We need a brushless servo motor with an encoder for a packaging company that runs its own filling lines and pays for every repair. About 5,000 a year. It has to give 1.4 Nm continuously at 5,000 rpm and 4 Nm peak, bolted to an aluminium plate of 250 x 250 x 6 mm in air up to 40 °C. Their drives supply 240 V three-phase, 2.7 A continuous and 8.1 A peak. They read a 2,048-line incremental encoder with index and commutation signals, fed with 5 V, and have an input for an overheat contact. The lines get hosed, so IP65, shaft included.

It bolts to a NEMA 23 face: 38.1 mm pilot bore, four M5 screws on a 47.14 mm square. The coupling has a 3/8 inch bore and grips with a set screw; the shaft has to stand 30 mm out of the face. It loads the shaft with 90 N sideways, 21 mm ahead of the face, and pushes it in with 65 N. The existing cables end in MIL-DTL-26482 plugs, 4-pin size 12 and 19-pin size 14. There's a panel 185 mm behind the mounting face, and the plugs must fit in front of it. The motors sit side by side, so keep the body within 65 mm. One side is open; there the motor itself may reach 55 mm from the shaft's axis. Fitters hold it up with one hand: 2 kg at most.

Their workshop wants bearings and shaft seal in sizes any dealer stocks, and wants to swap an encoder or a broken connector without soldering inside the motor. Build cost should stay under 200 dollars, tools included over three years. We're a motor shop with small lathes and winding machines. Two limits: nobody is free to put coils in by hand, and moulds for plastic have to open straight, with no slides.

## Design

**What the brief asks of the motor**

Shaft power is 1.4 Nm × 524 rad/s = 733 W. With bearing centres 9 and 92.8 mm behind the mounting face, 90 N at 21 mm ahead puts 90 × 113.8 / 83.8 = 122 N on the front bearing and 32 N on the rear one. Both are light. Heat, water and room are the hard parts.

**1. A slim body with a long stator**

An 80 mm frame would give the torque in a shorter stack, but the motors stand within 65 mm. I keep the body at 57.4 mm across and use length: the iron is 52.5 mm long and 52.1 mm across, round a 26.7 mm rotor with 0.4 mm of running gap.

**2. Teeth wound one at a time**

A one-piece stator with these teeth has slot mouths of about 1.4 mm. That leaves no useful room for a winding nozzle, and nobody may insert coils by hand. So the stator is twelve separate teeth, each wound in the open. Undercut tongues lock them into a ring, and they slide together only along the axis.

Each tooth carries 56 turns of 0.53 mm wire, four teeth in series per phase, in star. One phase has 30 m of wire: 0.0172 × 30 / 0.2206 = 2.34 ohm.

**3. Eight poles in two staggered rows**

Twelve teeth and eight poles cog every 360 / 24 = 15°. Two rows of magnets, turned 7.5° apart, largely cancel that. The sixteen neodymium arcs are 3 mm thick, under 0.25 mm of glass tape.

With an estimated 0.66 T mean gap field, the motor makes about 36.5 V per 1,000 rpm between lines, or 183 V at full speed, under the drive's 240 V. That is 0.60 Nm/A cold: 1.63 Nm at 2.7 A. Hot magnets lose about a tenth, which leaves 1.46 Nm, and drag takes 0.05.

**4. A housing that grips the iron**

Clamping the bare stator between the ends would save a piece, but its twelve seams would let water in. An aluminium housing seals it and takes its heat to the flange. Hot copper loses 3 × 2.7² × 2.34 × 1.39 = 71 W; with iron, seal and bearings I estimate 97 W.

The bore is 0.1 mm smaller than the stator. At 180 °C it grows by 0.19 mm, so the ring drops in. At 130 °C, (23 − 12.5) × 10⁻⁶ × 52 × 110 = 0.06 mm of grip is lost and 0.04 mm remains. A 2 mm pin clocks the stator.

**5. Aluminium pieces in line, held by long screws**

The body is a front bell, housing, rear bell, cover and end plate. Its aluminium weighs an estimated 0.55 kg; in iron it would add about 0.9 kg and break the 2 kg limit.

The cost aim settles the processes. Housing and cover keep one section along their length, so they are cut from extrusions with the screw holes already in them. The bells are die cast: milled from solid, the front one would turn well over half its block into chips.

The corners belong to the M5 mounting screws, so four M3 tie screws sit beside them, 25.5 and 15.2 mm off the axes. At 0.8 Nm each pulls about 0.8 / (0.2 × 0.003) = 1.3 kN. Friction then holds 5.3 kN × 0.15 × 27 mm = 21 Nm against the 4 Nm peak.

**6. Stock bearings and a seal that comes out forwards**

A 6001 in front is located by shoulders and retaining rings. The rear one is a 6000, because its 26 mm outside passes the 27.5 mm stator bore; the 28 mm of a second 6001 would not. It slides against a wave spring: (2.54 − 1.85) × 127 = 88 N.

The 10 × 22 × 7 lip seal sits in the pilot and can be changed with the motor closed. A 5 mm wide seal would let the pilot be 2 mm lower, but it is rarer at dealers. So the pilot stands 4.5 mm high, within the plate's 6 mm. The seal runs on a 10 mm land, a stock size, just behind the 3/8 inch shaft end.

**7. Connectors on the side, encoder under a cover**

Rear-facing connectors would reach about 180 mm and leave 5 mm for the plugs. So both stand on one side of the cover. A 6 mm pad there keeps their solder cups 24.6 mm from the axis; without it they would hit the leads beside the encoder.

The encoder clamps to the rear stub of the shaft. A spring-steel tether stops it turning and flexes as the shaft grows; slots give 8.3° of phasing each way. A plastic guard keeps leads off the turning collar and carries two sockets. All three harnesses end in plugs, with slack to draw the cover back 70 mm.

**8. Keeping 240 V off the iron**

Moulded caps cover the ends of each tooth and folded liners its sides, with 2.5 mm of lap and overhang. A ring-shaped board joins the 24 coil ends, so no loose wires run between them. Three switches in series, one on a coil of each phase, open at 145 °C.

**How the pieces are made**

- Bells: A380, die cast with 0.6° draft outside and 2.5° inside; bearing seats and spigots turned.
- Housing and cover: 6063-T6, extruded, sawn and turned.
- End plate: 5052-H32, stamped and countersunk.
- Laminations: 0.35 mm M270-35A, stamped and interlocked in the die, so whole stacks leave the press.
- Tooth and terminal caps: PPS-GF40. Guard: PC V0. All moulded in straight-opening tools.
- Liners: PET laminate, die cut and creased.
- Connection ring: FR4.
- Shaft: stainless 420, turned, hardened under the seal, ground. Balance rings: brass, turned.
- Tether: stainless 301, stamped.
- Long screws: 23MnB4, cold headed.
- Bought: encoder, bearings, seals, magnets, receptacles, plugs, switches, small screws.

**Order of assembly**

1. Fit caps and liners to each tooth, wind it, and slide the teeth into a ring.
2. Heat the housing and slide the stator in from the front onto its shoulder. Fit switches and connection ring, then varnish; true the housing's mouth and spigot.
3. Build, band and balance the rotor; press on the rear bearing.
4. Fit the front bearing to its bell and the rotor to the bearing. Guide the rotor into the stator.
5. Draw the leads through the rear bell and tighten the tie screws. Press in the lip seal.
6. Fit and phase the encoder, screw on the guard, and snap in the sockets.
7. Plug in the wired cover, slide it on, and close the end plate with four long screws.

For service, the four cover screws open the rear. A receptacle is changed together with its plugged harness.

**Check against the brief**

- 1.4 Nm at 5,000 rpm on the plate at 40 °C: missed on a bright plate, to be tested on a painted one. I estimate the winding at 120 to 133 °C on a painted plate and 140 to 151 °C on a bright one, where the switches may open before full rating. The encoder, rated to 120 °C, could then be at its limit. The rating can't be promised there, so the stator must become longer and lose less in its copper for the same torque. Its length and turns have to be worked out within 2 kg, 185 mm and 240 V.
- 4 Nm peak: missed when hot, to be tested from cold. From cold, 0.60 × 8.1 would be 4.9 Nm; I estimate that saturated iron leaves 4.2 Nm. Hot magnets cut that to 0.9 × 4.2 = 3.8 Nm, and drag takes 0.05. The longer stator must therefore give at least (4 + 0.05) / 3.8 = 1.07 times the torque per ampere.
- Drive voltage: to be tested under load; the motor generates 183 V at full speed as drawn, and at least 1.07 × 183 = 196 V with the longer stator. What remains of the 240 V must cover the winding's own drop.
- Encoder signals and overheat contact: met; 2,048 lines, index and commutation tracks, three switches in series.
- 90 N sideways: met; 122 N on a bearing rated near 5 kN, or about 235 N with the preload counted in. At the end of its seal land the shaft bends to 90 × 23.8 / 98 = 22 MPa; three times that for the notch is still far below the 250 MPa or so that 420 stands in fatigue. How long the grease lasts in a hot motor has to be worked out, as the buyer pays for repairs.
- 65 N push: met for strength, as a 6001 bears some 1.2 kN along its axis (half its static rating), with a weak spot. Bearing tolerances and heat can cut the preload to about 50 N. The shaft may then move back 0.1 mm, plus bearing play, until the retaining ring holds it. The spring's seat must become more than (65 − 50) / 127 = 0.12 mm shallower, to keep the preload above the push.
- IP65: to be tested; lip seal, four O-rings and two gaskets. The seal is drawn with its lip toward the bearing, which suits grease but not hosed water; it must first be turned over.
- NEMA 23 face and coupling: met; the shaft stands out 30 mm, 24 mm of it at 3/8 inch. The pilot goes 4.5 mm into the 6 mm plate, so its bore must have no step before that depth. The cover's corners come within 1 mm of the mounting screws' axes, so a long straight key won't pass; use a short or ball-ended one.
- Panel at 185 mm: met as drawn; the body ends at 166 mm and the plugs leave sideways. That leaves 19 mm for the longer stator.
- 65 mm body: met, 57.7 mm at the flange and 63.4 mm over the connectors' pad.
- Connectors within 55 mm: met, 48.4 mm.
- Existing cable plugs: met for size and pin count, with 12-4 and 14-19 receptacles; the buyer must still tell us their keying and pin order.
- 2 kg: met as drawn, 1.8 kg, which leaves 0.2 kg for the longer stator. With its rotor and housing it weighs about 16 g per mm, so it can grow by some 12 mm at most; to be weighed again.
- Stock bearings and seal: met for their sizes, but the bearings need C3 clearance and grease for 160 °C, which a dealer may have to order.
- Repair without soldering inside: met. A new encoder must be phased again.
- No coils put in by hand, no slides in plastic moulds: met.
- 200 dollars: not costed. Extrusions, castings, stacked stampings and machine-wound teeth serve it.

The model below still has the short stator. Release waits for the longer one, the turned seal, the shallower spring seat, the grease life, the cable plugs' keying and pin order, the costing, the IP65 test, and a hot run on a bright plate at 1.4 and 4 Nm.

design.py (build123d, millimetres) builds the pieces and their assembly, and ends with product, the parts list, where each made piece names the folder of its shop programs. Its other words: bodies: what moves as one, the first standing still; joins: how the copies of a body hold; joints: a tree, each at 0 in the pose drawn; flexible: thin and springy; cables: drawn only; order: each copy with the way it comes from, and how far; show: about six seconds of the product at work; stands: false if it is held, hung or bolted down; mounted: what a wall, door or bench holds; part_of: the larger machine; in_place: wound, tied or threaded where it sits; yearly: how many are made in a year; spec: the ratings, loads, sizes and flows of such a product; drives: what moves each axis; tools: tool points with their payload. Part 1 of 2:

FILE: design.py
"""Brushless AC servo motor: NEMA 23, 240 V, 2.7 A, 1.4 Nm, 5000 rpm, with a 2048-line encoder.

Most pieces are drawn with the motor's axis along Z, the shaft end toward +Z and the receptacles toward +Y.
A name that ends in _AT is a station: a distance behind the mounting face.
"""

import math

from build123d import *


# Body
FRAME = 57.4
BELL_LENGTH = 23
HOUSING_LENGTH = 51.5
COVER_LENGTH = 66.5
PLATE_THICKNESS, PLATE_EDGE = 2, 0.4
HOUSING_AT = BELL_LENGTH
REAR_BELL_AT = HOUSING_AT + HOUSING_LENGTH
COVER_AT = REAR_BELL_AT + BELL_LENGTH
PLATE_AT = COVER_AT + COVER_LENGTH
OCTAGON_FLAT, OCTAGON_CORNER = 34.4, 1
FLUTE_WALL, FLUTE_ROOT, FLUTE_LIP = 18.7, 4.5, 2.2  # the walls' distance from the axis; radii
FLUTE_FADE = [(0, 1), (3, 0.99), (7, 0.88), (11, 0.62), (15, 0.3), (19, 0.08), (23, 0.02)]  # along the rear bell: share of the flute's depth
EDGE_BREAK, LEAD_IN = 0.3, 0.5

# Die castings
DRAFT, CORE_DRAFT = 0.6, 2.5  # outside and inside; the bells' sides lean by the first
STOCK = 0.5  # left on faces that are machined
BELL_SMALL_END = 57.2
BELL_WIDE_END = BELL_SMALL_END + 2 * BELL_LENGTH * math.tan(math.radians(DRAFT))
FRONT_CAVITY_D, REAR_CAVITY_D, CAST_FILLET, RIB_THICKNESS, RIB_ROOT = 50.4, 53.2, 1, 2.5, 0.8

# NEMA 23 mounting face: 1.5 inch pilot, four holes on a 2.625 inch circle
PILOT_D, PILOT_HEIGHT = 38.1, 4.5  # high enough for a seal 7 wide
MOUNT_SQUARE, MOUNT_HOLE_D = 47.14, 5.2
EAR_THICKNESS, EAR_CORNER, EAR_EDGE, EAR_ROOT = 7, 4.5, 0.8, 0.5

# Tie screws, M3, set round the body like a pinwheel; cover screws, M3, on the diagonals
TIE_X, TIE_Y, TIE_LENGTH = 25.5, 15.2, 78
NOTCH_WIDTH, NOTCH_DEPTH = 6.4, 3.5
M3_CLEARANCE, CAP_HEAD_D, CAP_HEAD_HEIGHT, SCREW_THREAD = 3.4, 5.5, 3, 14
TIE_THREAD, TIE_DRILL = 8.5, 10.5
COVER_SCREW_R, COVER_SCREW_LENGTH, COVER_THREAD, COVER_DRILL = 28.7, 75, 7.5, 9.2
COUNTERSINK_D, COUNTERSUNK_HEAD_D = 5.9, 5.5
TIE_SOCKET, COVER_SOCKET = (2.5, 1.6), (2, 1.2)  # across flats, depth

# Body joints: each spigot carries an O-ring in a groove, stretched 1% and squeezed 25% by the bore that it enters
CORD, GLAND_DEPTH, GLAND_WIDTH, SPIGOT_NOSE, SPIGOT_PLAY, MOUTH_LEAD = 1, 0.75, 1.4, 1.5, 0.03, 0.6
HOUSING_SPIGOT_D, COVER_SPIGOT_D, BELL_SPIGOT_LENGTH, HOUSING_SPIGOT_LENGTH = 54, 52, 3.5, 8.5
HOUSING_MOUTH_DEPTH, RECESS_DEPTH = BELL_SPIGOT_LENGTH + 0.1, HOUSING_SPIGOT_LENGTH + 0.3
HOUSING_BORE, HOUSING_SHOULDER_D, HOUSING_EXTRUDED_D = 52, 50.4, 49.6
COVER_BORE, COVER_MOUTH_DEPTH, COVER_STEP_LEAD = 46, 12, 1
END_GROOVE_BORE, END_GROOVE_WIDTH = 48.5, 1.5  # the end plate's O-ring clings to this groove's inner wall
COVER_PAD_WIDTH, COVER_PAD_HEIGHT = 30, 6  # it lifts the receptacles' solder cups out of the bore

# Stator: twelve wound teeth, locked into a ring by undercut tongues. The housing is shrunk on at 180 C, and still grips by 0.04 at 130 C
TEETH, STACK_LENGTH, LAMINATION = 12, 52.5, 0.35
STATOR_D, STATOR_BORE, STACK_PLAY = 52.1, 27.5, 0.25
STACK_RELIEF_D, STACK_RELIEF = 52.3, 0.5  # in the front bell's spigot: the die holds a stack's height to one lamination either way
TOOTH_WIDTH, TIP_WIDTH, TIP_BACK, SLOT_FLOOR, SLOT_CORNER = 3.8, 5.8, 14.8, 23, 0.4
TONGUE_R, TONGUE_D, GROOVE_D, TONGUE_ANGLE = 24.9, 1.1, 1.14, 0.7  # the angle sets the tongue's centre past the seam
DIMPLE_WIDTH, DIMPLE_HEIGHT, DIMPLE_GRIP, TOOTH_DIMPLES = 1.8, 0.2, 0.01, [(15.4, 0), (22.7, 0)]  # they lock each lamination to the last in the die
KEY_PIN_D, KEY_PIN_LENGTH, KEY_PIN_AT, KEY_NOTCH_WIDTH, KEY_NOTCH_FLOOR = 2, 4, 31, 2.06, 24.4  # the pin clocks the stator
LINER_WALL, LINER_PLAY, LINER_LAP, LINER_OVERHANG, LINER_SCREEN = 0.15, 0.01, 2.5, 2.5, 6.6  # lap and overhang are the creepage for 240 V
CAP_D, TERMINAL_CAP_D, CAP_BORE, CAP_WALL_WIDTH, CAP_LIP_WIDTH, CAP_LIP_HEIGHT = 49, 50, 27.6, 10, 6.2, 5.5
CAP_BRIDGE, CAP_BRIDGE_EDGE, CAP_FILLET, CAP_DRAFT, CAP_POST_WIDTH, CAP_POST_HEIGHT, CAP_PLAY = 3, 0.9, 0.4, 0.6, 2.8, 10.3, 0.08
TERMINAL_R, TERMINAL_ANGLE, TERMINAL_D, TERMINAL_LENGTH, TERMINAL_DEPTH, TERMINAL_NECK = 24.05, 6.2, 0.6, 9.2, 3.5, 0.45
WIRE_D, WIRE_OVER_ENAMEL, COIL_HEAD, COIL_CORNER = 0.53, 0.6, 3.9, 3  # 56 turns in six layers, where 60 have room
TOOTH_PITCH = 360 / TEETH
LAYERS = round(STACK_LENGTH / LAMINATION)
END_TURN = CAP_BRIDGE + COIL_HEAD
STACK_AT = HOUSING_AT + BELL_SPIGOT_LENGTH + STACK_PLAY
STACK_END_AT = STACK_AT + STACK_LENGTH

# Connection ring, leads and thermal switches
RING_D, RING_BORE, RING_THICKNESS, TERMINAL_HOLE, PHASE_HOLE, SWITCH_LEAD_HOLE = 50.4, 34, 1.6, 0.9, 1.1, 1.3
TAPE_THICKNESS, TAPE_WIDTH, TAPE_PROUD = 0.25, 10, 2.3  # the tape screens the terminals from the rear bell
LEAD_R, PHASE_TEETH, SWITCH_TEETH = 21.3, (300, 270, 240), (30, 60, 90)  # degrees from +X; each list has one tooth of each phase
SWITCH_LENGTH, SWITCH_WIDTH, SWITCH_HEIGHT, SWITCH_R = 6, 5, 2.8, 19.7
GROMMET_HOLE, GROMMET_BORE, GROMMET_D, GROMMET_LIP = 4, 1.8, 6, 1  # the bore as the leads stretch it
POWER_WIRE, SIGNAL_WIRE, WIRE_BEND = 1.8, 0.9, 3  # AWG 20 (1000 V) and AWG 26 in PTFE; bend radius in diameters
LOOP_AT, LOOP_LOW, RIBBON_RADII = 161, -18, (20.85, 21.85)  # the harnesses' slack lets the cover be drawn back 70 mm
RING_AT = STACK_END_AT + CAP_POST_HEIGHT
RING_BACK_AT = RING_AT + RING_THICKNESS
PHASE_ANGLES = [tooth + TERMINAL_ANGLE for tooth in PHASE_TEETH]
SWITCH_LEAD_ANGLES = [tooth + TOOTH_PITCH / 2 for tooth in SWITCH_TEETH[:2]]

# Rotor: eight poles in two rows, staggered by half a cogging period
POLES, STAGGER = 8, 7.5
CORE_D, CORE_BORE, CORE_RIB_WIDTH, CORE_RIB_HEIGHT, CORE_DIMPLE_R = 20.2, 13.06, 0.9, 0.8, 8.3
KEY_WIDTH, KEY_PLAY, KEYWAY_DEPTH = 3, 0.06, 1.2
MAGNET_THICKNESS, MAGNET_ARC, MAGNET_LENGTH, BAND_THICKNESS = 3, 39, 26.1, 0.25
BALANCE_D, BALANCE_THICKNESS, BALANCE_CHAMFER = 25, 4, 0.3
BALANCE_RELIEF_D, BALANCE_RELIEF = 19, 0.3  # room for the outermost dimples
ROTOR_D = CORE_D + 2 * MAGNET_THICKNESS

# Bearings 6001 and 6000, retaining rings DIN 472 and DIN 471, lip seal 10 x 22 x 7
FRONT_BEARING_BORE, FRONT_BEARING_D, FRONT_BEARING_AT = 12, 28, 5
REAR_BEARING_BORE, REAR_BEARING_D, REAR_BEARING_AT = 10, 26, 88.8
BEARING_WIDTH, BALL_D, INNER_RING_WALL, SEAT_PLAY, JOURNAL_GRIP = 8, 4.76, 2.55, 0.01, 0.005
BORE_GROOVE_D, BORE_GROOVE_WIDTH, BORE_RING_THICKNESS = 29.4, 1.3, 1.2
SHAFT_GROOVE_D, SHAFT_GROOVE_WIDTH, SHAFT_RING_THICKNESS = 11.5, 1.1, 1
SEAL_BORE, SEAL_D, SEAL_WIDTH = 10, 22, 7
SPRING_D, SPRING_BORE, SPRING_STRIP, SPRING_ROOM, SPRING_WAVES = 25.6, 18.8, 0.41, 1.85, 3  # 2.54 high when free, 88 N as fitted

# Inside the bells
FRONT_WALL, FRONT_HUB_D, FRONT_HUB_END, FRONT_RIB_END, FRONT_RIBS = 5, 36, 16.4, 14, 12
SEAL_STOP_D, SEAL_STOP_WIDTH, BEARING_SHOULDER_D = 20, 1, 23
REAR_HUB_D, REAR_HUB_START, REAR_WEB, SHAFT_HOLE_D = 32.4, 13.8, 5, 14
ENCODER_FACE = BELL_LENGTH + BELL_SPIGOT_LENGTH  # behind the rear bell's front face
ENCODER_FACE_AT = REAR_BELL_AT + ENCODER_FACE
REAR_SEAT_DEPTH = REAR_BEARING_AT + BEARING_WIDTH + SPRING_ROOM - REAR_BELL_AT

# Shaft: 3/8 inch at both ends
SHAFT_D, SHAFT_LENGTH = 9.52, 30
FLAT_DEPTH, FLAT_LENGTH = 0.9, 18
SEAL_LAND_START, JOURNAL_AT, COLLAR_D, CORE_SEAT_D = 5, 2.8, 15, 13.02
STUB_D, STUB_AT, STUB_END_AT, STUB_FLAT_DEPTH, STUB_FLAT_LENGTH = 9.51, 97.8, 126.3, 0.6, 6
RELIEF_DEPTH, CENTRE_D = 0.2, 2.5
COLLAR_AT = FRONT_BEARING_AT + BEARING_WIDTH
CORE_SEAT_AT = STACK_AT - BALANCE_THICKNESS

# Encoder, its tether and the earth lug
ENCODER_D, ENCODER_LENGTH, ENCODER_BOARD = 36.8, 17.5, 1.6
HUB_BORE, HUB_D, HUB_COLLAR_D, HUB_COLLAR_LENGTH = 9.53, 12.6, 15.5, 4.5
ENCODER_SCREW_R, ENCODER_THREAD, M2_CLEARANCE = 14, 6, 2.2
PLUG_PITCH, PLUG_X, PLUG_LENGTH, PLUG_WIDTH, PLUG_HEIGHT, SOCKET_HEIGHT, SOCKET_WALL = 1.25, 14.5, 9.6, 3.6, 8, 3.5, 0.7  # two rows of seven
TETHER_STRIP, TETHER_D, TETHER_RING_D, TETHER_RING_WIDTH, TETHER_BORE, TETHER_WING = 0.2, 48.2, 34, 26, 19, 10.4
TETHER_STEP_X, TETHER_STEP, TETHER_BEND, TETHER_BEND_R = 15.8, 2.1, 60, 0.8
TETHER_SCREW_R, TETHER_SLOT, TETHER_SLOT_ARC = 21.2, 2.7, 16
EARTH_R, EARTH_ANGLE, LUG_D, LUG_STRIP, LUG_REACH, LUG_BARREL_D, LUG_HEIGHT = 21.6, 214, 5.8, 0.6, 4.8, 2.8, 7
SPACER_D, SPACER_LENGTH = 4.5, 1  # the tether flexes in this gap as the shaft grows
LOCK_WASHER_D, LOCK_WASHER_STRIP, LUG_HOLE = 6, 0.4, 3.2
TETHER_AT = ENCODER_FACE_AT + TETHER_STRIP + TETHER_STEP
ENCODER_AT = TETHER_AT + SPACER_LENGTH
ENCODER_END_AT = ENCODER_AT + ENCODER_LENGTH
SET_SCREW_AT = ENCODER_END_AT + HUB_COLLAR_LENGTH / 2

# Encoder guard: it shuts the encoder and its turning collar off from all leads, and carries two sockets
GUARD_D, GUARD_WALL, GUARD_DRAFT, GUARD_EDGE, GUARD_GAP, GUARD_STEP_X = 40.5, 1.2, 0.6, 2, 3.6, 10.1
GUARD_SCREW_R, GUARD_SCREW_ANGLES, FOOT_D, FOOT_HEIGHT, FOOT_HOLE = 22.7, (145, 325), 5.6, 5.1, 2.8
WINDOW_X, WINDOW_R, WINDOW_WIDTH = 10.7, 18.3, 17  # the encoder's socket has room for its whole phasing travel
HOOK_WIDTH, HOOK_WALL, HOOK_BARB, HOOK_HEAD, HOOK_PLAY, HOOK_WINDOW, HOOK_ROOT = 4, 0.9, 0.4, 1.5, 0.05, 1.1, 0.4
GUARD_SHELF_AT = ENCODER_END_AT + 1.7 + GUARD_WALL
GUARD_END_AT = STUB_END_AT + 1.2 + GUARD_WALL

# Keyed wire-to-wire connectors; tail: where the socket's leads enter; way: the plug's side of it along Y
POWER_LINK = dict(ways=4, pitch=3, width=13, socket=15, mouth=7, plug=7, tail=(-6, -13), way=1)
SWITCH_LINK = dict(ways=2, pitch=2, width=5, socket=9, mouth=4, plug=5.5, tail=(6, 1), way=-1)
LINK_HEIGHT, LINK_WALL, LINK_RIB, LINK_GRIP = 5.5, 0.7, 0.8, 3.5

# MIL-DTL-26482 series 1 box-mount receptacles: shell 12 with 4 pins for power, shell 14 with 19 pins for feedback; barrels of 0.699 and 0.823 inch at most
PIN_PITCH, PIN_ROWS = 3.3, 2.86
POWER = dict(at=150.4, flange=26.2, holes=20.62, shell=19.05, back=17.75, panel=18, pin=1.6, contacts=[(x, y) for y in (-2.4, 2.4) for x in (-2.4, 2.4)])
FEEDBACK = dict(at=121, flange=28.6, holes=23.01, shell=22.2, back=20.9, panel=21.2, pin=1,
                contacts=[(PIN_PITCH * (column - (4 - abs(row)) / 2), PIN_ROWS * row) for row in range(-2, 3) for column in range(5 - abs(row))])
FLANGE_THICKNESS, FLANGE_HOLE, SHELL_LENGTH, BACK_LENGTH, CUP_LENGTH = 1.6, 3.05, 11.4, 8.3, 2.5
GASKET_THICKNESS, GASKET_SQUEEZED, RECEPTACLE_THREAD, RECEPTACLE_DRILL = 0.8, 0.68, 4.6, 5.5
CUP_WALL, SLEEVE_WALL, SLEEVE_LENGTH, SLEEVE_GRIP = 0.3, 0.5, 4, 0.1
NAMEPLATE_LENGTH, NAMEPLATE_WIDTH, NAMEPLATE_FILM = 42, 26, 0.2
PAD_FACE = FRAME / 2 + COVER_PAD_HEIGHT

PITCH = {2: 0.4, 2.5: 0.45, 3: 0.5}  # ISO metric coarse
STANDING = (Align.CENTER, Align.CENTER, Align.MIN)
HANGING = (Align.CENTER, Align.CENTER, Align.MAX)


def tan(degrees):
    return math.tan(math.radians(degrees))


def polar(radius, degrees):
    return radius * math.cos(math.radians(degrees)), radius * math.sin(math.radians(degrees))


def four_times(points):
    """The points, and the same turned by each quarter turn."""
    return [(x * c - y * s, x * s + y * c) for c, s in ((1, 0), (0, 1), (-1, 0), (0, -1)) for x, y in points]


TIE_HOLES = four_times([(TIE_X, TIE_Y)])
MOUNT_HOLES = four_times([(MOUNT_SQUARE / 2, MOUNT_SQUARE / 2)])
COVER_HOLES = four_times([polar(COVER_SCREW_R, 45)])
TETHER_HOLES = [polar(TETHER_SCREW_R, angle) for angle in (0, 180)]
ENCODER_HOLES = [polar(ENCODER_SCREW_R, angle) for angle in (90, 270)]
EARTH_HOLE = polar(EARTH_R, EARTH_ANGLE)
GUARD_HOLES = [polar(GUARD_SCREW_R, angle) for angle in GUARD_SCREW_ANGLES]
GROMMET_HOLES = [polar(LEAD_R, angle) for angle in (*PHASE_ANGLES, *SWITCH_LEAD_ANGLES)]
TOOTH_ANGLES = [k * TOOTH_PITCH for k in range(TEETH)]
TERMINALS = [polar(TERMINAL_R, side * TERMINAL_ANGLE) for side in (1, -1)]
CORE_DIMPLES = four_times([(CORE_DIMPLE_R, 0)])


def flange_holes(size):
    return four_times([(size["holes"] / 2, size["holes"] / 2)])


def facing_back(z):
    """The plane at z, seen from the rear."""
    return Plane((0, 0, z), x_dir=(1, 0, 0), z_dir=(0, 0, -1))


def half_section(points, rounded=(), radius=CAST_FILLET):
    """A section of (radius, z) points, to revolve about Z; the points listed by index are rounded."""
    with BuildSketch(Plane.XZ) as section:
        Polygon(*points, align=None)
        for index in rounded:
            fillet(section.vertices().sort_by_distance(points[index])[0], radius)
    return section.sketch


def fluted_outline(across, depth=1):
    """The body's outline; as the depth goes from 1 to 0, the corner flutes fade into the octagon."""
    half, slope = across / 2, 45 + 45 * depth  # of a flute's wall against the flat beside it
    lip = FLUTE_WALL + (across - FRAME) / 2 - FLUTE_LIP * (1 - tan(slope / 2))
    leg = (half - lip) / sum(polar(1, slope))
    root = half - polar(leg, slope)[1]
    blend = FLUTE_ROOT * depth + (leg - 1.5) * (1 - depth)
    with BuildSketch() as outline:
        Polygon(*four_times([(half, lip), (root, root), (lip, half)]), align=None)
        lips = [v for v in outline.vertices() if abs(abs(v.X) - abs(v.Y)) > 1]
        fillet(lips, FLUTE_LIP)
        fillet([v for v in outline.vertices() if abs(abs(v.X) - abs(v.Y)) < 0.01], blend / tan(slope - 45))
    return outline.sketch


def octagon():
    with BuildSketch() as outline:
        Polygon(*four_times([(FRAME / 2, OCTAGON_FLAT / 2), (OCTAGON_FLAT / 2, FRAME / 2)]), align=None)
        fillet(outline.vertices(), OCTAGON_CORNER)
    return outline.sketch


def rib(inner, outer, root, top):
    """A drafted rib with a round back along +X, from z = root to z = top."""
    spread = abs(top - root) * tan(CORE_DRAFT)
    half = RIB_THICKNESS / 2
    with BuildPart() as part:
        with BuildSketch(Plane.YZ.offset(inner)) as section:
            Polygon((-half - spread, root), (half + spread, root), (half, top), (-half, top), align=None)
            fillet([v for v in section.vertices() if abs(v.Y - top) < 0.01], CAST_FILLET)
        extrude(amount=outer - inner)
    return part.part


def recess(d, face, depth, way):
    """Section of a turned recess in the face at z = face, cut toward way (1 or -1), with its lead-in and the stock before it."""
    r = d / 2
    return [(0, face - way), (FRAME, face - way), (FRAME, face), (r + EDGE_BREAK, face), (r, face + way * MOUTH_LEAD), (r, face + way * depth), (0, face + way * depth)]


def spigot(d, face, length, way):
    """Section of what is turned away round a spigot that stands on the face at z = face, toward way (1 or -1): its O-ring's groove, and the stock on its end."""
    r, floor, end = (d - SPIGOT_PLAY) / 2, d / 2 - GLAND_DEPTH, face + way * length
    near, far = end - way * (SPIGOT_NOSE + GLAND_WIDTH), end - way * SPIGOT_NOSE
    return [(FRAME, face), (r, face), (r, near), (floor, near), (floor, far), (r, far), (r, end - way * EDGE_BREAK), (r - EDGE_BREAK, end),
            (0, end), (0, end + way), (FRAME, end + way)]


def cast_spigot(d, face):
    """Section of a bell's spigot as it is cast behind the face at z = face."""
    r, end = d / 2 + STOCK, face - BELL_SPIGOT_LENGTH
    root = r + BELL_SPIGOT_LENGTH * tan(CORE_DRAFT)
    return half_section([(0, face + STOCK), (root + STOCK, face + STOCK), (root + STOCK, face), (root, face), (r, end), (0, end)], rounded=(3,), radius=STOCK)


def tapped_hole(d, thread, drill):
    """A blind threaded hole that enters at z = 0 and ends in the drill's point."""
    r = (d - PITCH[d]) / 2
    with BuildPart() as hole:
        revolve(half_section([(0, 0), (d / 2, 0), (d / 2, -thread), (r, -thread), (r, -drill), (0, -drill - r / tan(70))]), Axis.Z)
    return hole.part


# ---------------------------------------------------------------- body


def ear_blends(across, backs):
    """The blends between the flutes and the ears' backs; they run out toward the ears' edges."""
    with BuildPart() as blends:
        extrude(facing_back(STOCK) * fluted_outline(across), amount=2 * EAR_THICKNESS, taper=DRAFT)
        Box(2 * FRAME, 2 * FRAME, EAR_THICKNESS, align=HANGING)
        fillet(blends.edges(Select.NEW).group_by(Axis.Z)[0], EAR_ROOT)
        extrude(backs, amount=2 * EAR_ROOT, taper=45, mode=Mode.INTERSECT)
    return blends.part


def front_bell_casting():
    rear, floor = -BELL_LENGTH - STOCK, -FRONT_WALL
    end = rear - BELL_SPIGOT_LENGTH
    across = BELL_WIDE_END + 2 * STOCK * tan(DRAFT)
    pilot, top = PILOT_D / 2 + STOCK, PILOT_HEIGHT + STOCK
    cavity, hub, lean = FRONT_CAVITY_D / 2, FRONT_HUB_D / 2, tan(CORE_DRAFT)
    seat, seal = FRONT_BEARING_D / 2 - STOCK, SEAL_D / 2 - STOCK
    stop, seal_floor = SEAL_STOP_D / 2 - STOCK, PILOT_HEIGHT - SEAL_WIDTH + STOCK
    with BuildPart() as bell:
        with BuildSketch(facing_back(STOCK)):
            RectangleRounded(across, across, EAR_CORNER)
        extrude(amount=EAR_THICKNESS + STOCK, taper=DRAFT)
        fillet(bell.faces().sort_by(Axis.Z)[0].edges(), EAR_EDGE)
        backs = bell.faces().sort_by(Axis.Z)[0]
        extrude(facing_back(STOCK) * fluted_outline(across), amount=STOCK - rear, taper=DRAFT)
        add(ear_blends(across, backs))
        revolve(cast_spigot(HOUSING_SPIGOT_D, rear), Axis.Z)
        revolve(half_section([(0, 0), (pilot + 2, 0), (pilot + 2, STOCK), (pilot + 0.15, STOCK), (pilot, top), (0, top)], rounded=(3,), radius=0.6), Axis.Z)
        # The room for the end turns, round the bearing's hub
        revolve(half_section([
            (0, end), (cavity, end), (cavity - (floor - end) * lean, floor),
            (hub + (floor + FRONT_HUB_END) * lean, floor), (hub, -FRONT_HUB_END), (0, -FRONT_HUB_END)], rounded=(2, 3, 4)), Axis.Z, mode=Mode.SUBTRACT)
        with PolarLocations(0, FRONT_RIBS):
            add(rib(hub - 1, cavity + 0.5, floor + 1, -FRONT_RIB_END))
        fillet(bell.edges(Select.NEW), RIB_ROOT)
        # Cored bores for the seal and the bearing
        revolve(half_section([
            (0, top), (seal + 0.1, top), (seal - 0.2, seal_floor), (stop, seal_floor), (stop + 0.2, -FRONT_BEARING_AT - STOCK),
            (seat - 0.3, -FRONT_BEARING_AT - STOCK), (seat + 0.2, -FRONT_HUB_END), (0, -FRONT_HUB_END)], rounded=(2, 5), radius=0.6), Axis.Z, mode=Mode.SUBTRACT)
    return bell.part


def make_front_bell():
    pilot, seal, seat = (PILOT_D - SPIGOT_PLAY) / 2, SEAL_D / 2, (FRONT_BEARING_D + SEAT_PLAY) / 2
    seal_floor, groove = PILOT_HEIGHT - SEAL_WIDTH, -COLLAR_AT
    with BuildPart() as bell:
        add(front_bell_casting())
        # Mounting face and pilot
        revolve(half_section([
            (FRAME, 0), (pilot, 0), (pilot, PILOT_HEIGHT - LEAD_IN), (pilot - LEAD_IN, PILOT_HEIGHT), (0, PILOT_HEIGHT),
            (0, PILOT_HEIGHT + 1), (FRAME, PILOT_HEIGHT + 1)]), Axis.Z, mode=Mode.SUBTRACT)
        revolve(half_section(spigot(HOUSING_SPIGOT_D, -BELL_LENGTH, BELL_SPIGOT_LENGTH, -1)), Axis.Z, mode=Mode.SUBTRACT)
        # The spigot's end clears the highest tooth stack, so that the bell always seats on the housing
        with Locations((0, 0, -BELL_LENGTH - BELL_SPIGOT_LENGTH)):
            Cylinder(STACK_RELIEF_D / 2, STACK_RELIEF, align=STANDING, mode=Mode.SUBTRACT)
        # Seal bore, its stop, and the bearing's seat with the groove for its retaining ring
        revolve(half_section([
            (0, PILOT_HEIGHT), (seal + LEAD_IN, PILOT_HEIGHT), (seal, PILOT_HEIGHT - LEAD_IN), (seal, seal_floor),
            (SEAL_STOP_D / 2, seal_floor), (SEAL_STOP_D / 2, seal_floor - SEAL_STOP_WIDTH), (BEARING_SHOULDER_D / 2, seal_floor - SEAL_STOP_WIDTH),
            (BEARING_SHOULDER_D / 2, -FRONT_BEARING_AT), (seat, -FRONT_BEARING_AT), (seat, groove), (BORE_GROOVE_D / 2, groove),
            (BORE_GROOVE_D / 2, groove - BORE_GROOVE_WIDTH), (seat, groove - BORE_GROOVE_WIDTH), (seat, LEAD_IN - FRONT_HUB_END),
            (seat + LEAD_IN, -FRONT_HUB_END), (0, -FRONT_HUB_END)]), Axis.Z, mode=Mode.SUBTRACT)
        # Notches for the tie screws' heads
        with BuildSketch():
            with PolarLocations(0, 4), Locations((TIE_X + NOTCH_WIDTH / 2, TIE_Y)):
                SlotCenterToCenter(NOTCH_WIDTH, NOTCH_WIDTH)
        extrude(amount=-NOTCH_DEPTH, mode=Mode.SUBTRACT)
        with Locations(*TIE_HOLES):
            Hole(M3_CLEARANCE / 2)
        with Locations(*MOUNT_HOLES):
            Hole(MOUNT_HOLE_D / 2)
    return bell.part


def housing_profile():
    with BuildSketch() as profile:
        add(fluted_outline(FRAME))
        Circle(HOUSING_EXTRUDED_D / 2, mode=Mode.SUBTRACT)
        with Locations(*TIE_HOLES):
            Circle(M3_CLEARANCE / 2, mode=Mode.SUBTRACT)
    return profile.sketch


def make_stator_housing():
    """Mouth and spigot have their sizes with the stator in place, where a last cut on a mandrel in its bore trues them"""
    rear = -HOUSING_LENGTH - HOUSING_SPIGOT_LENGTH
    bore, shoulder = HOUSING_BORE / 2, HOUSING_AT - STACK_END_AT
    with BuildPart() as housing:
        extrude(Plane.XY.offset(rear) * housing_profile(), amount=-rear)
        revolve(half_section(recess(HOUSING_SPIGOT_D, 0, HOUSING_MOUTH_DEPTH, -1)), Axis.Z, mode=Mode.SUBTRACT)
        revolve(half_section(spigot(HOUSING_SPIGOT_D, -HOUSING_LENGTH, HOUSING_SPIGOT_LENGTH, -1)), Axis.Z, mode=Mode.SUBTRACT)
        # The stator goes in from the front and stops on a shoulder; the front bell's spigot shuts it in
        revolve(half_section([
            (0, -HOUSING_MOUTH_DEPTH), (bore + EDGE_BREAK, -HOUSING_MOUTH_DEPTH), (bore, -HOUSING_MOUTH_DEPTH - MOUTH_LEAD), (bore, shoulder),
            (HOUSING_SHOULDER_D / 2, shoulder), (HOUSING_SHOULDER_D / 2, rear), (0, rear)]), Axis.Z, mode=Mode.SUBTRACT)
        # Reamed for the key pin, under the nameplate
        with Locations(Pos(0, FRAME / 2, HOUSING_AT - KEY_PIN_AT) * Rot(-90, 0, 0)):
            Hole(KEY_PIN_D / 2, FRAME / 2)
    return housing.part


def rear_bell_casting():
    rear, web, face = -BELL_LENGTH - STOCK, REAR_WEB - ENCODER_FACE, -ENCODER_FACE - STOCK
    cavity, hub, lean = REAR_CAVITY_D / 2, REAR_HUB_D / 2, tan(CORE_DRAFT)
    seat, hole = REAR_BEARING_D / 2 - STOCK, SHAFT_HOLE_D / 2 - STOCK
    stretch = (BELL_LENGTH + 2 * STOCK) / BELL_LENGTH
    stations = [(STOCK - along * stretch, depth) for along, depth in FLUTE_FADE]
    with BuildPart() as bell:
        loft([(Plane.XY.offset(z) * fluted_outline(BELL_SMALL_END - 2 * z * tan(DRAFT), depth)).face() for z, depth in stations])
        revolve(cast_spigot(COVER_SPIGOT_D, rear), Axis.Z)
        # The room for the end turns and the connection ring, round the bearing's hub
        revolve(half_section([
            (0, STOCK), (cavity, STOCK), (cavity - (STOCK - web) * lean, web),
            (hub - (REAR_HUB_START + web) * lean, web), (hub, -REAR_HUB_START), (0, -REAR_HUB_START)], rounded=(2, 3, 4)), Axis.Z, mode=Mode.SUBTRACT)
        # Cored bearing seat and shaft hole
        revolve(half_section([
            (0, -REAR_HUB_START), (seat + 0.2, -REAR_HUB_START), (seat - 0.25, STOCK - REAR_SEAT_DEPTH), (hole + 0.2, STOCK - REAR_SEAT_DEPTH),
            (hole, face), (0, face)], rounded=(2,), radius=0.6), Axis.Z, mode=Mode.SUBTRACT)
    return bell.part


def make_rear_bell():
    seat = (REAR_BEARING_D + SEAT_PLAY) / 2
    with BuildPart() as bell:
        add(rear_bell_casting())
        revolve(half_section(recess(HOUSING_SPIGOT_D, 0, RECESS_DEPTH, -1)), Axis.Z, mode=Mode.SUBTRACT)
        revolve(half_section(spigot(COVER_SPIGOT_D, -BELL_LENGTH, BELL_SPIGOT_LENGTH, -1)), Axis.Z, mode=Mode.SUBTRACT)
        revolve(half_section([
            (0, -REAR_HUB_START), (seat + LEAD_IN, -REAR_HUB_START), (seat, -REAR_HUB_START - LEAD_IN), (seat, -REAR_SEAT_DEPTH),
            (SHAFT_HOLE_D / 2, -REAR_SEAT_DEPTH), (SHAFT_HOLE_D / 2, -ENCODER_FACE), (0, -ENCODER_FACE)]), Axis.Z, mode=Mode.SUBTRACT)
        with Locations(*TIE_HOLES):
            add(tapped_hole(3, TIE_THREAD, TIE_DRILL), mode=Mode.SUBTRACT)
        with Locations(facing_back(-BELL_LENGTH)), Locations(*COVER_HOLES):
            add(tapped_hole(3, COVER_THREAD, COVER_DRILL), mode=Mode.SUBTRACT)
        with Locations(*TETHER_HOLES, *GUARD_HOLES):
            Hole(2.5 / 2)  # M2.5
        with Locations(EARTH_HOLE):
            Hole(3 / 2)  # M3
        with Locations(*GROMMET_HOLES):
            Hole(GROMMET_HOLE / 2)
    return bell.part


def cover_profile():
    with BuildSketch() as profile:
        add(octagon())
        RectangleRounded(COVER_PAD_WIDTH, PAD_FACE, OCTAGON_CORNER, align=(Align.CENTER, Align.MIN))
        fillet([v for v in profile.vertices() if abs(abs(v.X) - COVER_PAD_WIDTH / 2) + abs(v.Y - FRAME / 2) < 0.01], OCTAGON_CORNER)
        Circle(COVER_BORE / 2, mode=Mode.SUBTRACT)
        with Locations(*COVER_HOLES):
            Circle(M3_CLEARANCE / 2, mode=Mode.SUBTRACT)
    return profile.sketch


def make_cover():
    bore = COVER_BORE / 2
    with BuildPart() as cover:
        extrude(Plane.XY.offset(-COVER_LENGTH) * cover_profile(), amount=COVER_LENGTH)
        # The mouth goes over the rear bell's spigot, and clears the tether, the earth lug and the guard's feet
        revolve(half_section(recess(COVER_SPIGOT_D, 0, COVER_MOUTH_DEPTH, -1)), Axis.Z, mode=Mode.SUBTRACT)
        with Locations((0, 0, -COVER_MOUTH_DEPTH)):
            Cone(bore, bore + COVER_STEP_LEAD, COVER_STEP_LEAD, align=HANGING, mode=Mode.SUBTRACT)
        with Locations((0, 0, -COVER_LENGTH)):
            add(tube(END_GROOVE_BORE, END_GROOVE_BORE + 2 * END_GROOVE_WIDTH, GLAND_DEPTH), mode=Mode.SUBTRACT)
        # Openings for the receptacles; their screw holes are blind, to keep water out
        for size in (POWER, FEEDBACK):
            with Locations(Pos(0, PAD_FACE, COVER_AT - size["at"]) * Rot(-90, 0, 0)):
                Hole(size["panel"] / 2, PAD_FACE)
                with Locations(*flange_holes(size)):
                    add(tapped_hole(2.5, RECEPTACLE_THREAD, RECEPTACLE_DRILL), mode=Mode.SUBTRACT)
    return cover.part


def make_end_plate():
    with BuildPart() as plate:
        extrude(octagon(), amount=PLATE_THICKNESS)
        fillet(plate.faces().sort_by(Axis.Z)[-1].edges(), PLATE_EDGE)  # the die's roll-over
        with Locations(Plane.XY.offset(PLATE_THICKNESS)), Locations(*COVER_HOLES):
            CounterSinkHole(M3_CLEARANCE / 2, COUNTERSINK_D / 2, counter_sink_angle=90)
    return plate.part


def make_nameplate():
    with BuildPart() as plate:
        with BuildSketch():
            RectangleRounded(NAMEPLATE_WIDTH, NAMEPLATE_LENGTH, 2)
        extrude(amount=NAMEPLATE_FILM)
    return plate.part




def interlocked(outline, dimples):
    """A lamination with square, half-sheared dimples: a pit below, and above it a peg that the die presses into the next one's pit."""
    with BuildPart() as lamination:
        extrude(outline, amount=LAMINATION, dir=(0, 0, 1))
        with Locations(*dimples):
            Box(DIMPLE_WIDTH, DIMPLE_WIDTH, DIMPLE_HEIGHT, align=STANDING, mode=Mode.SUBTRACT)
            with Locations((0, 0, LAMINATION)):
                Box(DIMPLE_WIDTH + DIMPLE_GRIP, DIMPLE_WIDTH + DIMPLE_GRIP, DIMPLE_HEIGHT, align=STANDING)
    return lamination.part


def key_notch(play=0):
    with BuildSketch() as notch:
        with Locations((KEY_NOTCH_FLOOR + KEY_PIN_LENGTH, 0)):
            SlotOverall(2 * KEY_PIN_LENGTH + play, KEY_NOTCH_WIDTH + play)
    return notch.sketch


def tooth_outline():
    edge = TOOTH_PITCH / 2
    with BuildSketch() as tooth:
        Circle(STATOR_D / 2)
        Circle(STATOR_BORE / 2, mode=Mode.SUBTRACT)
        Polygon((0, 0), polar(STATOR_D, -edge), polar(STATOR_D, edge), align=None, mode=Mode.INTERSECT)
        # Half a slot on each side, open past the tooth's tip
        slot = [(0, TIP_WIDTH / 2), (TIP_BACK, TIP_WIDTH / 2), (TIP_BACK, TOOTH_WIDTH / 2), (SLOT_FLOOR, TOOTH_WIDTH / 2), (SLOT_FLOOR, SLOT_FLOOR), (0, SLOT_FLOOR)]
        Polygon(*slot, align=None, mode=Mode.SUBTRACT)
        Polygon(*[(x, -y) for x, y in reversed(slot)], align=None, mode=Mode.SUBTRACT)
        fillet([v for v in tooth.vertices() if abs(abs(v.Y) - TOOTH_WIDTH / 2) < 0.01], SLOT_CORNER)
        # The tongue is wider than the groove's mouth, so the teeth go together, and part, only along the axis
        with Locations(polar(TONGUE_R, TONGUE_ANGLE + edge)):
            Circle(TONGUE_D / 2)
        with Locations(polar(TONGUE_R, TONGUE_ANGLE - edge)):
            Circle(GROOVE_D / 2, mode=Mode.SUBTRACT)
        add(key_notch(), mode=Mode.SUBTRACT)  # the winder holds each tooth by it, and one takes the key pin
    return tooth.sketch


def make_stator_lamination():
    return interlocked(tooth_outline(), TOOTH_DIMPLES)


def cap_body(d, post=False):
    with BuildPart() as cap:
        # The wall over the yoke and the lip over the tip keep the coil's head in
        for x, side, width, height in ((SLOT_FLOOR, Align.MIN, CAP_WALL_WIDTH, END_TURN), (TIP_BACK, Align.MAX, CAP_LIP_WIDTH, CAP_LIP_HEIGHT)):
            with BuildSketch(), Locations((x, 0)):
                RectangleRounded(TOOTH_WIDTH, width, CAP_FILLET, align=(side, Align.CENTER))
            extrude(amount=height, taper=CAP_DRAFT)
        if post:  # the connection ring lies on it
            with BuildSketch(Plane.XY.offset(END_TURN)), Locations((SLOT_FLOOR + CAP_FILLET / 2, 0)):
                RectangleRounded(TOOTH_WIDTH, CAP_POST_WIDTH, CAP_FILLET, align=(Align.MIN, Align.CENTER))
            extrude(amount=CAP_POST_HEIGHT - END_TURN, taper=CAP_DRAFT)
        lean = CAP_POST_HEIGHT * tan(CAP_DRAFT)
        revolve(half_section([(CAP_BORE / 2, 0), (d / 2, 0), (d / 2 - lean, CAP_POST_HEIGHT), (CAP_BORE / 2 + lean, CAP_POST_HEIGHT)]), Axis.Z, mode=Mode.INTERSECT)
        # The bridge that the wire is wound over
        with BuildSketch(Plane.YZ.offset(TIP_BACK - 0.5)) as bridge:
            half, lean = TOOTH_WIDTH / 2, CAP_BRIDGE * tan(CAP_DRAFT)
            Polygon((-half, 0), (half, 0), (half - lean, CAP_BRIDGE), (lean - half, CAP_BRIDGE), align=None)
            fillet(bridge.vertices().group_by(Axis.Y)[-1], CAP_BRIDGE_EDGE)
        extrude(amount=SLOT_FLOOR - TIP_BACK + 1)
        fillet([edge for edge in cap.edges(Select.NEW) if edge.center().Z > 0.01], CAP_FILLET)
    return cap.part


def make_tooth_cap():
    """At the front; it sits on the first lamination's pegs."""
    with BuildPart() as cap:
        add(cap_body(CAP_D))
        with Locations(*TOOTH_DIMPLES):
            Box(DIMPLE_WIDTH + CAP_PLAY, DIMPLE_WIDTH + CAP_PLAY, DIMPLE_HEIGHT + CAP_PLAY, align=STANDING, mode=Mode.SUBTRACT)
    return cap.part


def make_terminal_cap():
    """At the rear; it sits in the last lamination's pits, and is moulded round the two pins that the coil ends on."""
    with BuildPart() as cap:
        add(cap_body(TERMINAL_CAP_D, post=True))
        extrude(key_notch(0.2), amount=CAP_POST_HEIGHT, taper=-CAP_DRAFT, mode=Mode.SUBTRACT)  # it passes the key pin
        with Locations(*TOOTH_DIMPLES):
            Box(DIMPLE_WIDTH - CAP_PLAY, DIMPLE_WIDTH - CAP_PLAY, DIMPLE_HEIGHT - 0.02, align=HANGING)
        add(terminal_pins(), mode=Mode.SUBTRACT)
    return cap.part


def pin(d, length, tip):
    with BuildPart() as part:
        Cylinder(d / 2, length, align=STANDING)
        chamfer(part.edges().filter_by(GeomType.CIRCLE), tip)
    return part.part


def make_terminal_pin():
    """A neck anchors it in the moulding."""
    with BuildPart() as part:
        add(pin(TERMINAL_D, TERMINAL_LENGTH, 0.2))
        with Locations((0, 0, TERMINAL_DEPTH / 3)):
            add(tube(TERMINAL_NECK, 2 * TERMINAL_D, TERMINAL_DEPTH / 4), mode=Mode.SUBTRACT)
    return part.part


def terminal_pins():
    """As they stand in the terminal cap."""
    return [Pos(*xy, END_TURN - TERMINAL_DEPTH) * make_terminal_pin() for xy in TERMINALS]


def make_key_pin():
    """ISO 2338"""
    return pin(KEY_PIN_D, KEY_PIN_LENGTH, 0.2)


def beside_slot_middle(x, gap):
    """The point at x that lies the gap short of the slot's middle."""
    return x, x * tan(TOOTH_PITCH / 2) - gap / math.cos(math.radians(TOOTH_PITCH / 2))


def liner_corners(depth):
    """The liner's line at a depth under its outer face: short flap, tip, flank, floor, and the long flap that laps over the short one."""
    tip, flank, floor = TIP_BACK + depth, TOOTH_WIDTH / 2 + depth, SLOT_FLOOR - depth
    long, short = LINER_PLAY + depth, 2 * LINER_PLAY + LINER_WALL + depth
    return [beside_slot_middle(TIP_BACK + LINER_WALL + LINER_LAP, short), beside_slot_middle(tip, short), (tip, flank), (floor, flank),
            beside_slot_middle(floor, long), beside_slot_middle(TIP_BACK, long)]


LINER_BENDS = (LINER_WALL, SLOT_CORNER - LINER_WALL, SLOT_CORNER - LINER_WALL, LINER_WALL)  # inside radii
LINER_SCREEN_Y = TOOTH_WIDTH / 2 + SLOT_CORNER + 0.2


def make_slot_liner():
    """It closes round one side of a coil; its flaps are folded over after winding, so two layers part the phases."""
    outer, inner = liner_corners(0), liner_corners(LINER_WALL)
    with BuildPart() as liner:
        with BuildSketch() as section:
            Polygon(*outer, *reversed(inner), align=None)
            for corners, more in ((outer, LINER_WALL), (inner, 0)):
                for corner, radius in zip(corners[1:], LINER_BENDS):
                    fillet(section.vertices().sort_by_distance(corner)[0], radius + more)
        extrude(amount=STACK_LENGTH / 2 + LINER_SCREEN, both=True)
        # Floor and long flap run on beside the coil's heads; the rest ends where the wire turns
        for side in (1, -1):
            with BuildSketch(Plane.XY.offset(side * (STACK_LENGTH / 2 + LINER_OVERHANG))):
                between, end = 1.5 * LINER_PLAY + LINER_WALL, SLOT_FLOOR - 1
                Polygon((TIP_BACK - 1, 0), (SLOT_FLOOR + 1, 0), (SLOT_FLOOR + 1, LINER_SCREEN_Y), (end, LINER_SCREEN_Y),
                        beside_slot_middle(end, between), beside_slot_middle(TIP_BACK - 1, between), align=None)
            extrude(amount=side * LINER_SCREEN, mode=Mode.SUBTRACT)
    return liner.part


def make_coil():
    """The room that the turns fill, about the middle of the stack, with the two ends that are wrapped round the terminal pins."""
    inner, outer, flap = TIP_BACK + LINER_WALL, SLOT_FLOOR - LINER_WALL, LINER_WALL + 2 * LINER_PLAY
    head = -STACK_LENGTH / 2 - END_TURN
    with BuildPart() as coil:
        for x in (inner, outer):
            with BuildSketch(Plane.YZ.offset(x)):
                RectangleRounded(2 * beside_slot_middle(x, flap)[1], -2 * head, COIL_CORNER)
        loft()
        with BuildSketch(Plane.YZ):
            RectangleRounded(TOOTH_WIDTH + 2 * LINER_WALL, STACK_LENGTH + 2 * CAP_BRIDGE, CAP_BRIDGE - LINER_OVERHANG)
        extrude(amount=SLOT_FLOOR, mode=Mode.SUBTRACT)
        fillet(coil.faces().filter_by(Axis.X).edges(), WIRE_OVER_ENAMEL / 2)
        with BuildSketch():  # where the flaps lap
            Polygon(*[beside_slot_middle(x, gap) for x, gap in (
                (TIP_BACK, 2 * flap + 0.03), (inner + LINER_LAP + 0.05, 2 * flap + 0.03), (inner + LINER_LAP + 0.05, 0), (TIP_BACK, 0))], align=None)
            mirror(about=Plane.XZ)
        extrude(amount=-head, both=True, mode=Mode.SUBTRACT)
        for x, y in TERMINALS:
            start, end = Vector(outer - 1.5, y, head + WIRE_D), Vector(x - TERMINAL_D, y, head - WIRE_D)
            with Locations(Plane(start, z_dir=end - start)):
                Cylinder(WIRE_D / 2, (end - start).length, align=STANDING)
            with Locations((x, y, head - 0.1)):
                Cylinder(TERMINAL_D / 2 + WIRE_D, 2 * WIRE_OVER_ENAMEL, align=HANGING)
                Cylinder(TERMINAL_D / 2, 2 * WIRE_OVER_ENAMEL, align=HANGING, mode=Mode.SUBTRACT)
    return coil.part


def make_connection_ring():
    with BuildPart() as ring:
        with BuildSketch():
            Circle(RING_D / 2)
            Circle(RING_BORE / 2, mode=Mode.SUBTRACT)
            with PolarLocations(0, TEETH), Locations(*TERMINALS):
                Circle(TERMINAL_HOLE / 2, mode=Mode.SUBTRACT)
            for angles, hole in ((PHASE_ANGLES, PHASE_HOLE), (SWITCH_LEAD_ANGLES, SWITCH_LEAD_HOLE)):
                with Locations(*[polar(LEAD_R, angle) for angle in angles]):
                    Circle(hole / 2, mode=Mode.SUBTRACT)
        extrude(amount=RING_THICKNESS)
    return ring.part


def make_ring_tape():
    return tube(RING_D, RING_D + 2 * TAPE_THICKNESS, TAPE_WIDTH)


def make_thermal_switch():
    with BuildPart() as switch:
        Box(SWITCH_LENGTH, SWITCH_WIDTH, SWITCH_HEIGHT, align=HANGING)
        fillet(switch.edges().filter_by(Axis.Z), 0.5)
    return switch.part

# ---------------------------------------------------------------- rotor


def shaft_outline():
    """(radius, z) from the output end to the encoder's end; each ground shoulder has a relief."""
    out, land, stub = SHAFT_D / 2, SEAL_BORE / 2, STUB_D / 2
    front, rear = (FRONT_BEARING_BORE + JOURNAL_GRIP) / 2, (REAR_BEARING_BORE + JOURNAL_GRIP) / 2
    collar, seat = COLLAR_D / 2, CORE_SEAT_D / 2

    def groove(r, floor, z):
        return [(r, z), (floor, z), (floor, z - SHAFT_GROOVE_WIDTH), (r, z - SHAFT_GROOVE_WIDTH)]

    return [
        (out - LEAD_IN, SHAFT_LENGTH), (out, SHAFT_LENGTH - LEAD_IN), (out, SEAL_LAND_START + 2 * LEAD_IN), (land, SEAL_LAND_START),
        (land, -JOURNAL_AT), (front - EDGE_BREAK, -JOURNAL_AT), (front, -JOURNAL_AT - EDGE_BREAK),
        *groove(front, SHAFT_GROOVE_D / 2, SHAFT_GROOVE_WIDTH - FRONT_BEARING_AT),
        *groove(front, front - RELIEF_DEPTH, SHAFT_GROOVE_WIDTH - COLLAR_AT)[:3], (collar, -COLLAR_AT), (collar, -CORE_SEAT_AT),
        *groove(seat, seat - RELIEF_DEPTH, -CORE_SEAT_AT)[1:], (seat, LEAD_IN - REAR_BEARING_AT), (seat - LEAD_IN, -REAR_BEARING_AT),
        *groove(rear, rear - RELIEF_DEPTH, -REAR_BEARING_AT)[1:], (rear, 2 * LEAD_IN - STUB_AT), (stub, -STUB_AT),
        (stub, LEAD_IN - STUB_END_AT), (stub - LEAD_IN, -STUB_END_AT)]


def make_shaft():
    centre = CENTRE_D / 2 / tan(30)
    with BuildPart() as shaft:
        revolve(half_section([(0, SHAFT_LENGTH - centre), (CENTRE_D / 2, SHAFT_LENGTH), *shaft_outline(), (CENTRE_D / 2, -STUB_END_AT), (0, centre - STUB_END_AT)]), Axis.Z)
        # Keyway for the core's tab, open to the rear
        with BuildSketch(Plane.XZ.offset(KEYWAY_DEPTH - CORE_SEAT_D / 2)):
            with Locations((0, -(STACK_AT + REAR_BEARING_AT) / 2)):
                SlotCenterToCenter(REAR_BEARING_AT - STACK_AT, KEY_WIDTH, rotation=90)
        extrude(amount=-KEY_WIDTH, mode=Mode.SUBTRACT)
        # Flats for a coupling's and the encoder's set screws
        with Locations((0, SHAFT_D / 2 - FLAT_DEPTH, SHAFT_LENGTH)):
            Box(SHAFT_D, SHAFT_D, FLAT_LENGTH, align=(Align.CENTER, Align.MIN, Align.MAX), mode=Mode.SUBTRACT)
        with Locations((0, STUB_D / 2 - STUB_FLAT_DEPTH, -STUB_END_AT)):
            Box(STUB_D, STUB_D, STUB_FLAT_LENGTH, align=(Align.CENTER, Align.MIN, Align.MIN), mode=Mode.SUBTRACT)
    return shaft.part


def core_outline():
    """The ribs stand half the stagger off the tab, so a stack that is turned over serves the second row of magnets."""
    with BuildSketch() as core:
        Circle(CORE_D / 2)
        with PolarLocations(CORE_D / 2, POLES, start_angle=90 + STAGGER / 2):
            RectangleRounded(2 * CORE_RIB_HEIGHT, CORE_RIB_WIDTH, 0.25)
        Circle(CORE_BORE / 2, mode=Mode.SUBTRACT)
        with Locations((0, CORE_SEAT_D / 2 - KEYWAY_DEPTH + 0.15)):
            Rectangle(KEY_WIDTH - KEY_PLAY, 2 * KEYWAY_DEPTH, align=(Align.CENTER, Align.MIN))
    return core.sketch


def make_rotor_lamination():
    return interlocked(core_outline(), CORE_DIMPLES)


def make_balance_ring():
    bore, relief, rim, floor = CORE_BORE / 2, BALANCE_RELIEF_D / 2, BALANCE_D / 2, BALANCE_THICKNESS - BALANCE_RELIEF
    with BuildPart() as ring:
        revolve(half_section([(bore, 0), (rim, 0), (rim, BALANCE_THICKNESS), (relief, BALANCE_THICKNESS), (relief, floor), (bore, floor)]), Axis.Z)
        inside, _, outside = ring.edges().filter_by(GeomType.CIRCLE).group_by(SortBy.RADIUS)
        chamfer([*inside, *outside], BALANCE_CHAMFER)
    return ring.part


def make_magnet():
    with BuildPart() as magnet:
        with BuildSketch():
            Circle(ROTOR_D / 2)
            Circle(CORE_D / 2, mode=Mode.SUBTRACT)
            Polygon((0, 0), polar(ROTOR_D, -MAGNET_ARC / 2), polar(ROTOR_D, MAGNET_ARC / 2), align=None, mode=Mode.INTERSECT)
        extrude(amount=MAGNET_LENGTH / 2, both=True)
    return magnet.part


def tube(bore, outside, length):
    with BuildPart() as part:
        with BuildSketch():
            Circle(outside / 2)
            Circle(bore / 2, mode=Mode.SUBTRACT)
        extrude(amount=length)
    return part.part


def make_rotor_band():
    return tube(ROTOR_D, ROTOR_D + 2 * BAND_THICKNESS, STACK_LENGTH)


# ---------------------------------------------------------------- bearings and seals


def ball_row(bore, outside, play=0):
    with BuildSketch(Plane.XZ) as row:
        with Locations(((bore + outside) / 4, BEARING_WIDTH / 2)):
            Circle(BALL_D / 2 + play)
    return row.sketch


def inner_ring(bore, outside):
    with BuildPart() as ring:
        add(tube(bore, bore + 2 * INNER_RING_WALL, BEARING_WIDTH))
        chamfer(ring.edges().filter_by(GeomType.CIRCLE).group_by(SortBy.RADIUS)[0], 0.3)
        revolve(ball_row(bore, outside, 0.03), Axis.Z, mode=Mode.SUBTRACT)
    return ring.part


def outer_ring(bore, outside):
    """With the row of balls and the two seals, which lie a little below its faces."""
    inside, rim, r = bore / 2 + INNER_RING_WALL + 0.1, outside / 2 - 2, outside / 2
    with BuildPart() as ring:
        revolve(half_section([
            (inside, 0.3), (rim, 0.3), (rim, 0), (r, 0), (r, BEARING_WIDTH), (rim, BEARING_WIDTH), (rim, BEARING_WIDTH - 0.3), (inside, BEARING_WIDTH - 0.3)]), Axis.Z)
        chamfer(ring.edges().filter_by(GeomType.CIRCLE).group_by(SortBy.RADIUS)[-1], 0.3)
        revolve(ball_row(bore, outside), Axis.Z)
    return ring.part


def make_front_inner_ring():
    return inner_ring(FRONT_BEARING_BORE, FRONT_BEARING_D)


def make_front_outer_ring():
    return outer_ring(FRONT_BEARING_BORE, FRONT_BEARING_D)


def make_rear_inner_ring():
    return inner_ring(REAR_BEARING_BORE, REAR_BEARING_D)


def make_rear_outer_ring():
    return outer_ring(REAR_BEARING_BORE, REAR_BEARING_D)


def make_bore_clip():
    with BuildPart() as clip:
        with BuildSketch():
            Circle(BORE_GROOVE_D / 2)
            with Locations((0.6, 0)):
                Circle(BORE_GROOVE_D / 2 - 2.3, mode=Mode.SUBTRACT)
            with Locations(polar(12.1, 24), polar(12.1, -24)):
                Circle(2.2)
                Circle(1, mode=Mode.SUBTRACT)
            Polygon((0, 0), polar(BORE_GROOVE_D, -16), polar(BORE_GROOVE_D, 16), align=None, mode=Mode.SUBTRACT)
        extrude(amount=BORE_RING_THICKNESS)
    return clip.part


def make_shaft_clip():
    with BuildPart() as clip:
        with BuildSketch():
            with Locations((-0.4, 0)):
                Circle(SHAFT_GROOVE_D / 2 + 1.4)
            with Locations(polar(7.3, 18), polar(7.3, -18)):
                Circle(1.6)
                Circle(0.85, mode=Mode.SUBTRACT)
            Circle(SHAFT_GROOVE_D / 2, mode=Mode.SUBTRACT)
            Polygon((0, 0), polar(SHAFT_GROOVE_D, -8), polar(SHAFT_GROOVE_D, 8), align=None, mode=Mode.SUBTRACT)
        extrude(amount=SHAFT_RING_THICKNESS)
    return clip.part


def make_wave_spring():
    """As fitted, with its crests a tenth into the bearing and the floor of the seat."""
    swing = (SPRING_ROOM - SPRING_STRIP) / 2 + 0.1
    rims = [Edge.make_spline([(*polar(d / 2, angle), (SPRING_ROOM - SPRING_STRIP) / 2 + swing * math.cos(math.radians(SPRING_WAVES * angle)))
                              for angle in range(0, 360, 10)], periodic=True) for d in (SPRING_BORE, SPRING_D)]
    with BuildPart() as spring:
        extrude(Face.make_surface_from_curves(*rims), amount=SPRING_STRIP, dir=(0, 0, 1))
    return spring.part


def make_lip_seal():
    land, rim = SEAL_BORE / 2, SEAL_D / 2 + 0.1
    with BuildPart() as seal:
        revolve(half_section([
            (rim - 0.5, 0), (rim, 0.5), (rim, SEAL_WIDTH), (land + 0.5, SEAL_WIDTH), (land + 0.9, SEAL_WIDTH - 1.2), (land - 0.15, 1.4), (land + 0.6, 0.5),
            (land + 1.9, 0.5), (land + 1.9, SEAL_WIDTH - 1.3), (rim - 1.4, SEAL_WIDTH - 1.3), (rim - 1.4, 0)]), Axis.Z)
    return seal.part


def o_ring(middle):
    """As stretched into its groove."""
    with BuildPart() as ring:
        Torus(middle / 2, CORD / 2)
    return ring.part


def make_housing_o_ring():
    return o_ring(HOUSING_SPIGOT_D - GLAND_DEPTH)


def make_cover_o_ring():
    return o_ring(COVER_SPIGOT_D - GLAND_DEPTH)


def make_end_o_ring():
    return o_ring(END_GROOVE_BORE + CORD)


def make_grommet():
    bore, waist, rim = GROMMET_BORE / 2, GROMMET_HOLE / 2, GROMMET_D / 2
    with BuildPart() as grommet:
        revolve(half_section([
            (bore, -GROMMET_LIP), (rim, -GROMMET_LIP), (rim, 0), (waist, 0), (waist, REAR_WEB), (rim, REAR_WEB),
            (rim, REAR_WEB + GROMMET_LIP), (bore, REAR_WEB + GROMMET_LIP)], rounded=(1, 6), radius=0.6), Axis.Z)
    return grommet.part




def make_encoder_body():
    with BuildPart() as body:
        Cylinder(ENCODER_D / 2, ENCODER_LENGTH - ENCODER_BOARD, align=HANGING)
        chamfer(body.edges().sort_by(Axis.Z)[-1], LEAD_IN)
        Hole(HUB_D / 2 + 0.1)
        with Locations(*ENCODER_HOLES):
            Hole(2 / 2, ENCODER_THREAD)  # M2
    return body.part


def make_encoder_board():
    with BuildPart() as board:
        Cylinder(ENCODER_D / 2 - LEAD_IN, ENCODER_BOARD, align=STANDING)
        Hole(HUB_COLLAR_D / 2 + 0.5)
        # Two line drivers, a comparator and the plug's keyed socket
        with Locations(*[Rot(0, 0, angle) for angle in (135, 225, 275)]), Locations((12.8, 0)):
            Box(4.4, 6.5, 1.1, align=HANGING)
        with Locations((PLUG_X, 0)):
            Box(PLUG_WIDTH + 2 * SOCKET_WALL, PLUG_LENGTH + 2 * SOCKET_WALL, SOCKET_HEIGHT, align=HANGING)
        extrude(Pos(PLUG_X, 0, -1) * plug_outline(0.1), amount=-SOCKET_HEIGHT, mode=Mode.SUBTRACT)
    return board.part


def make_encoder_hub():
    with BuildPart() as hub:
        Cylinder(HUB_D / 2, ENCODER_LENGTH, align=HANGING)
        with Locations((0, 0, -ENCODER_LENGTH)):
            Cylinder(HUB_COLLAR_D / 2, HUB_COLLAR_LENGTH, align=HANGING)
        CounterSinkHole(HUB_BORE / 2, HUB_BORE / 2 + LEAD_IN, counter_sink_angle=90)
        for way in ((0, 1, 0), (-1, 0, 0)):
            with Locations(Plane((0, 0, ENCODER_AT - SET_SCREW_AT), z_dir=way)):
                Cylinder(3 / 2, HUB_COLLAR_D, align=STANDING, mode=Mode.SUBTRACT)  # M3
    return hub.part
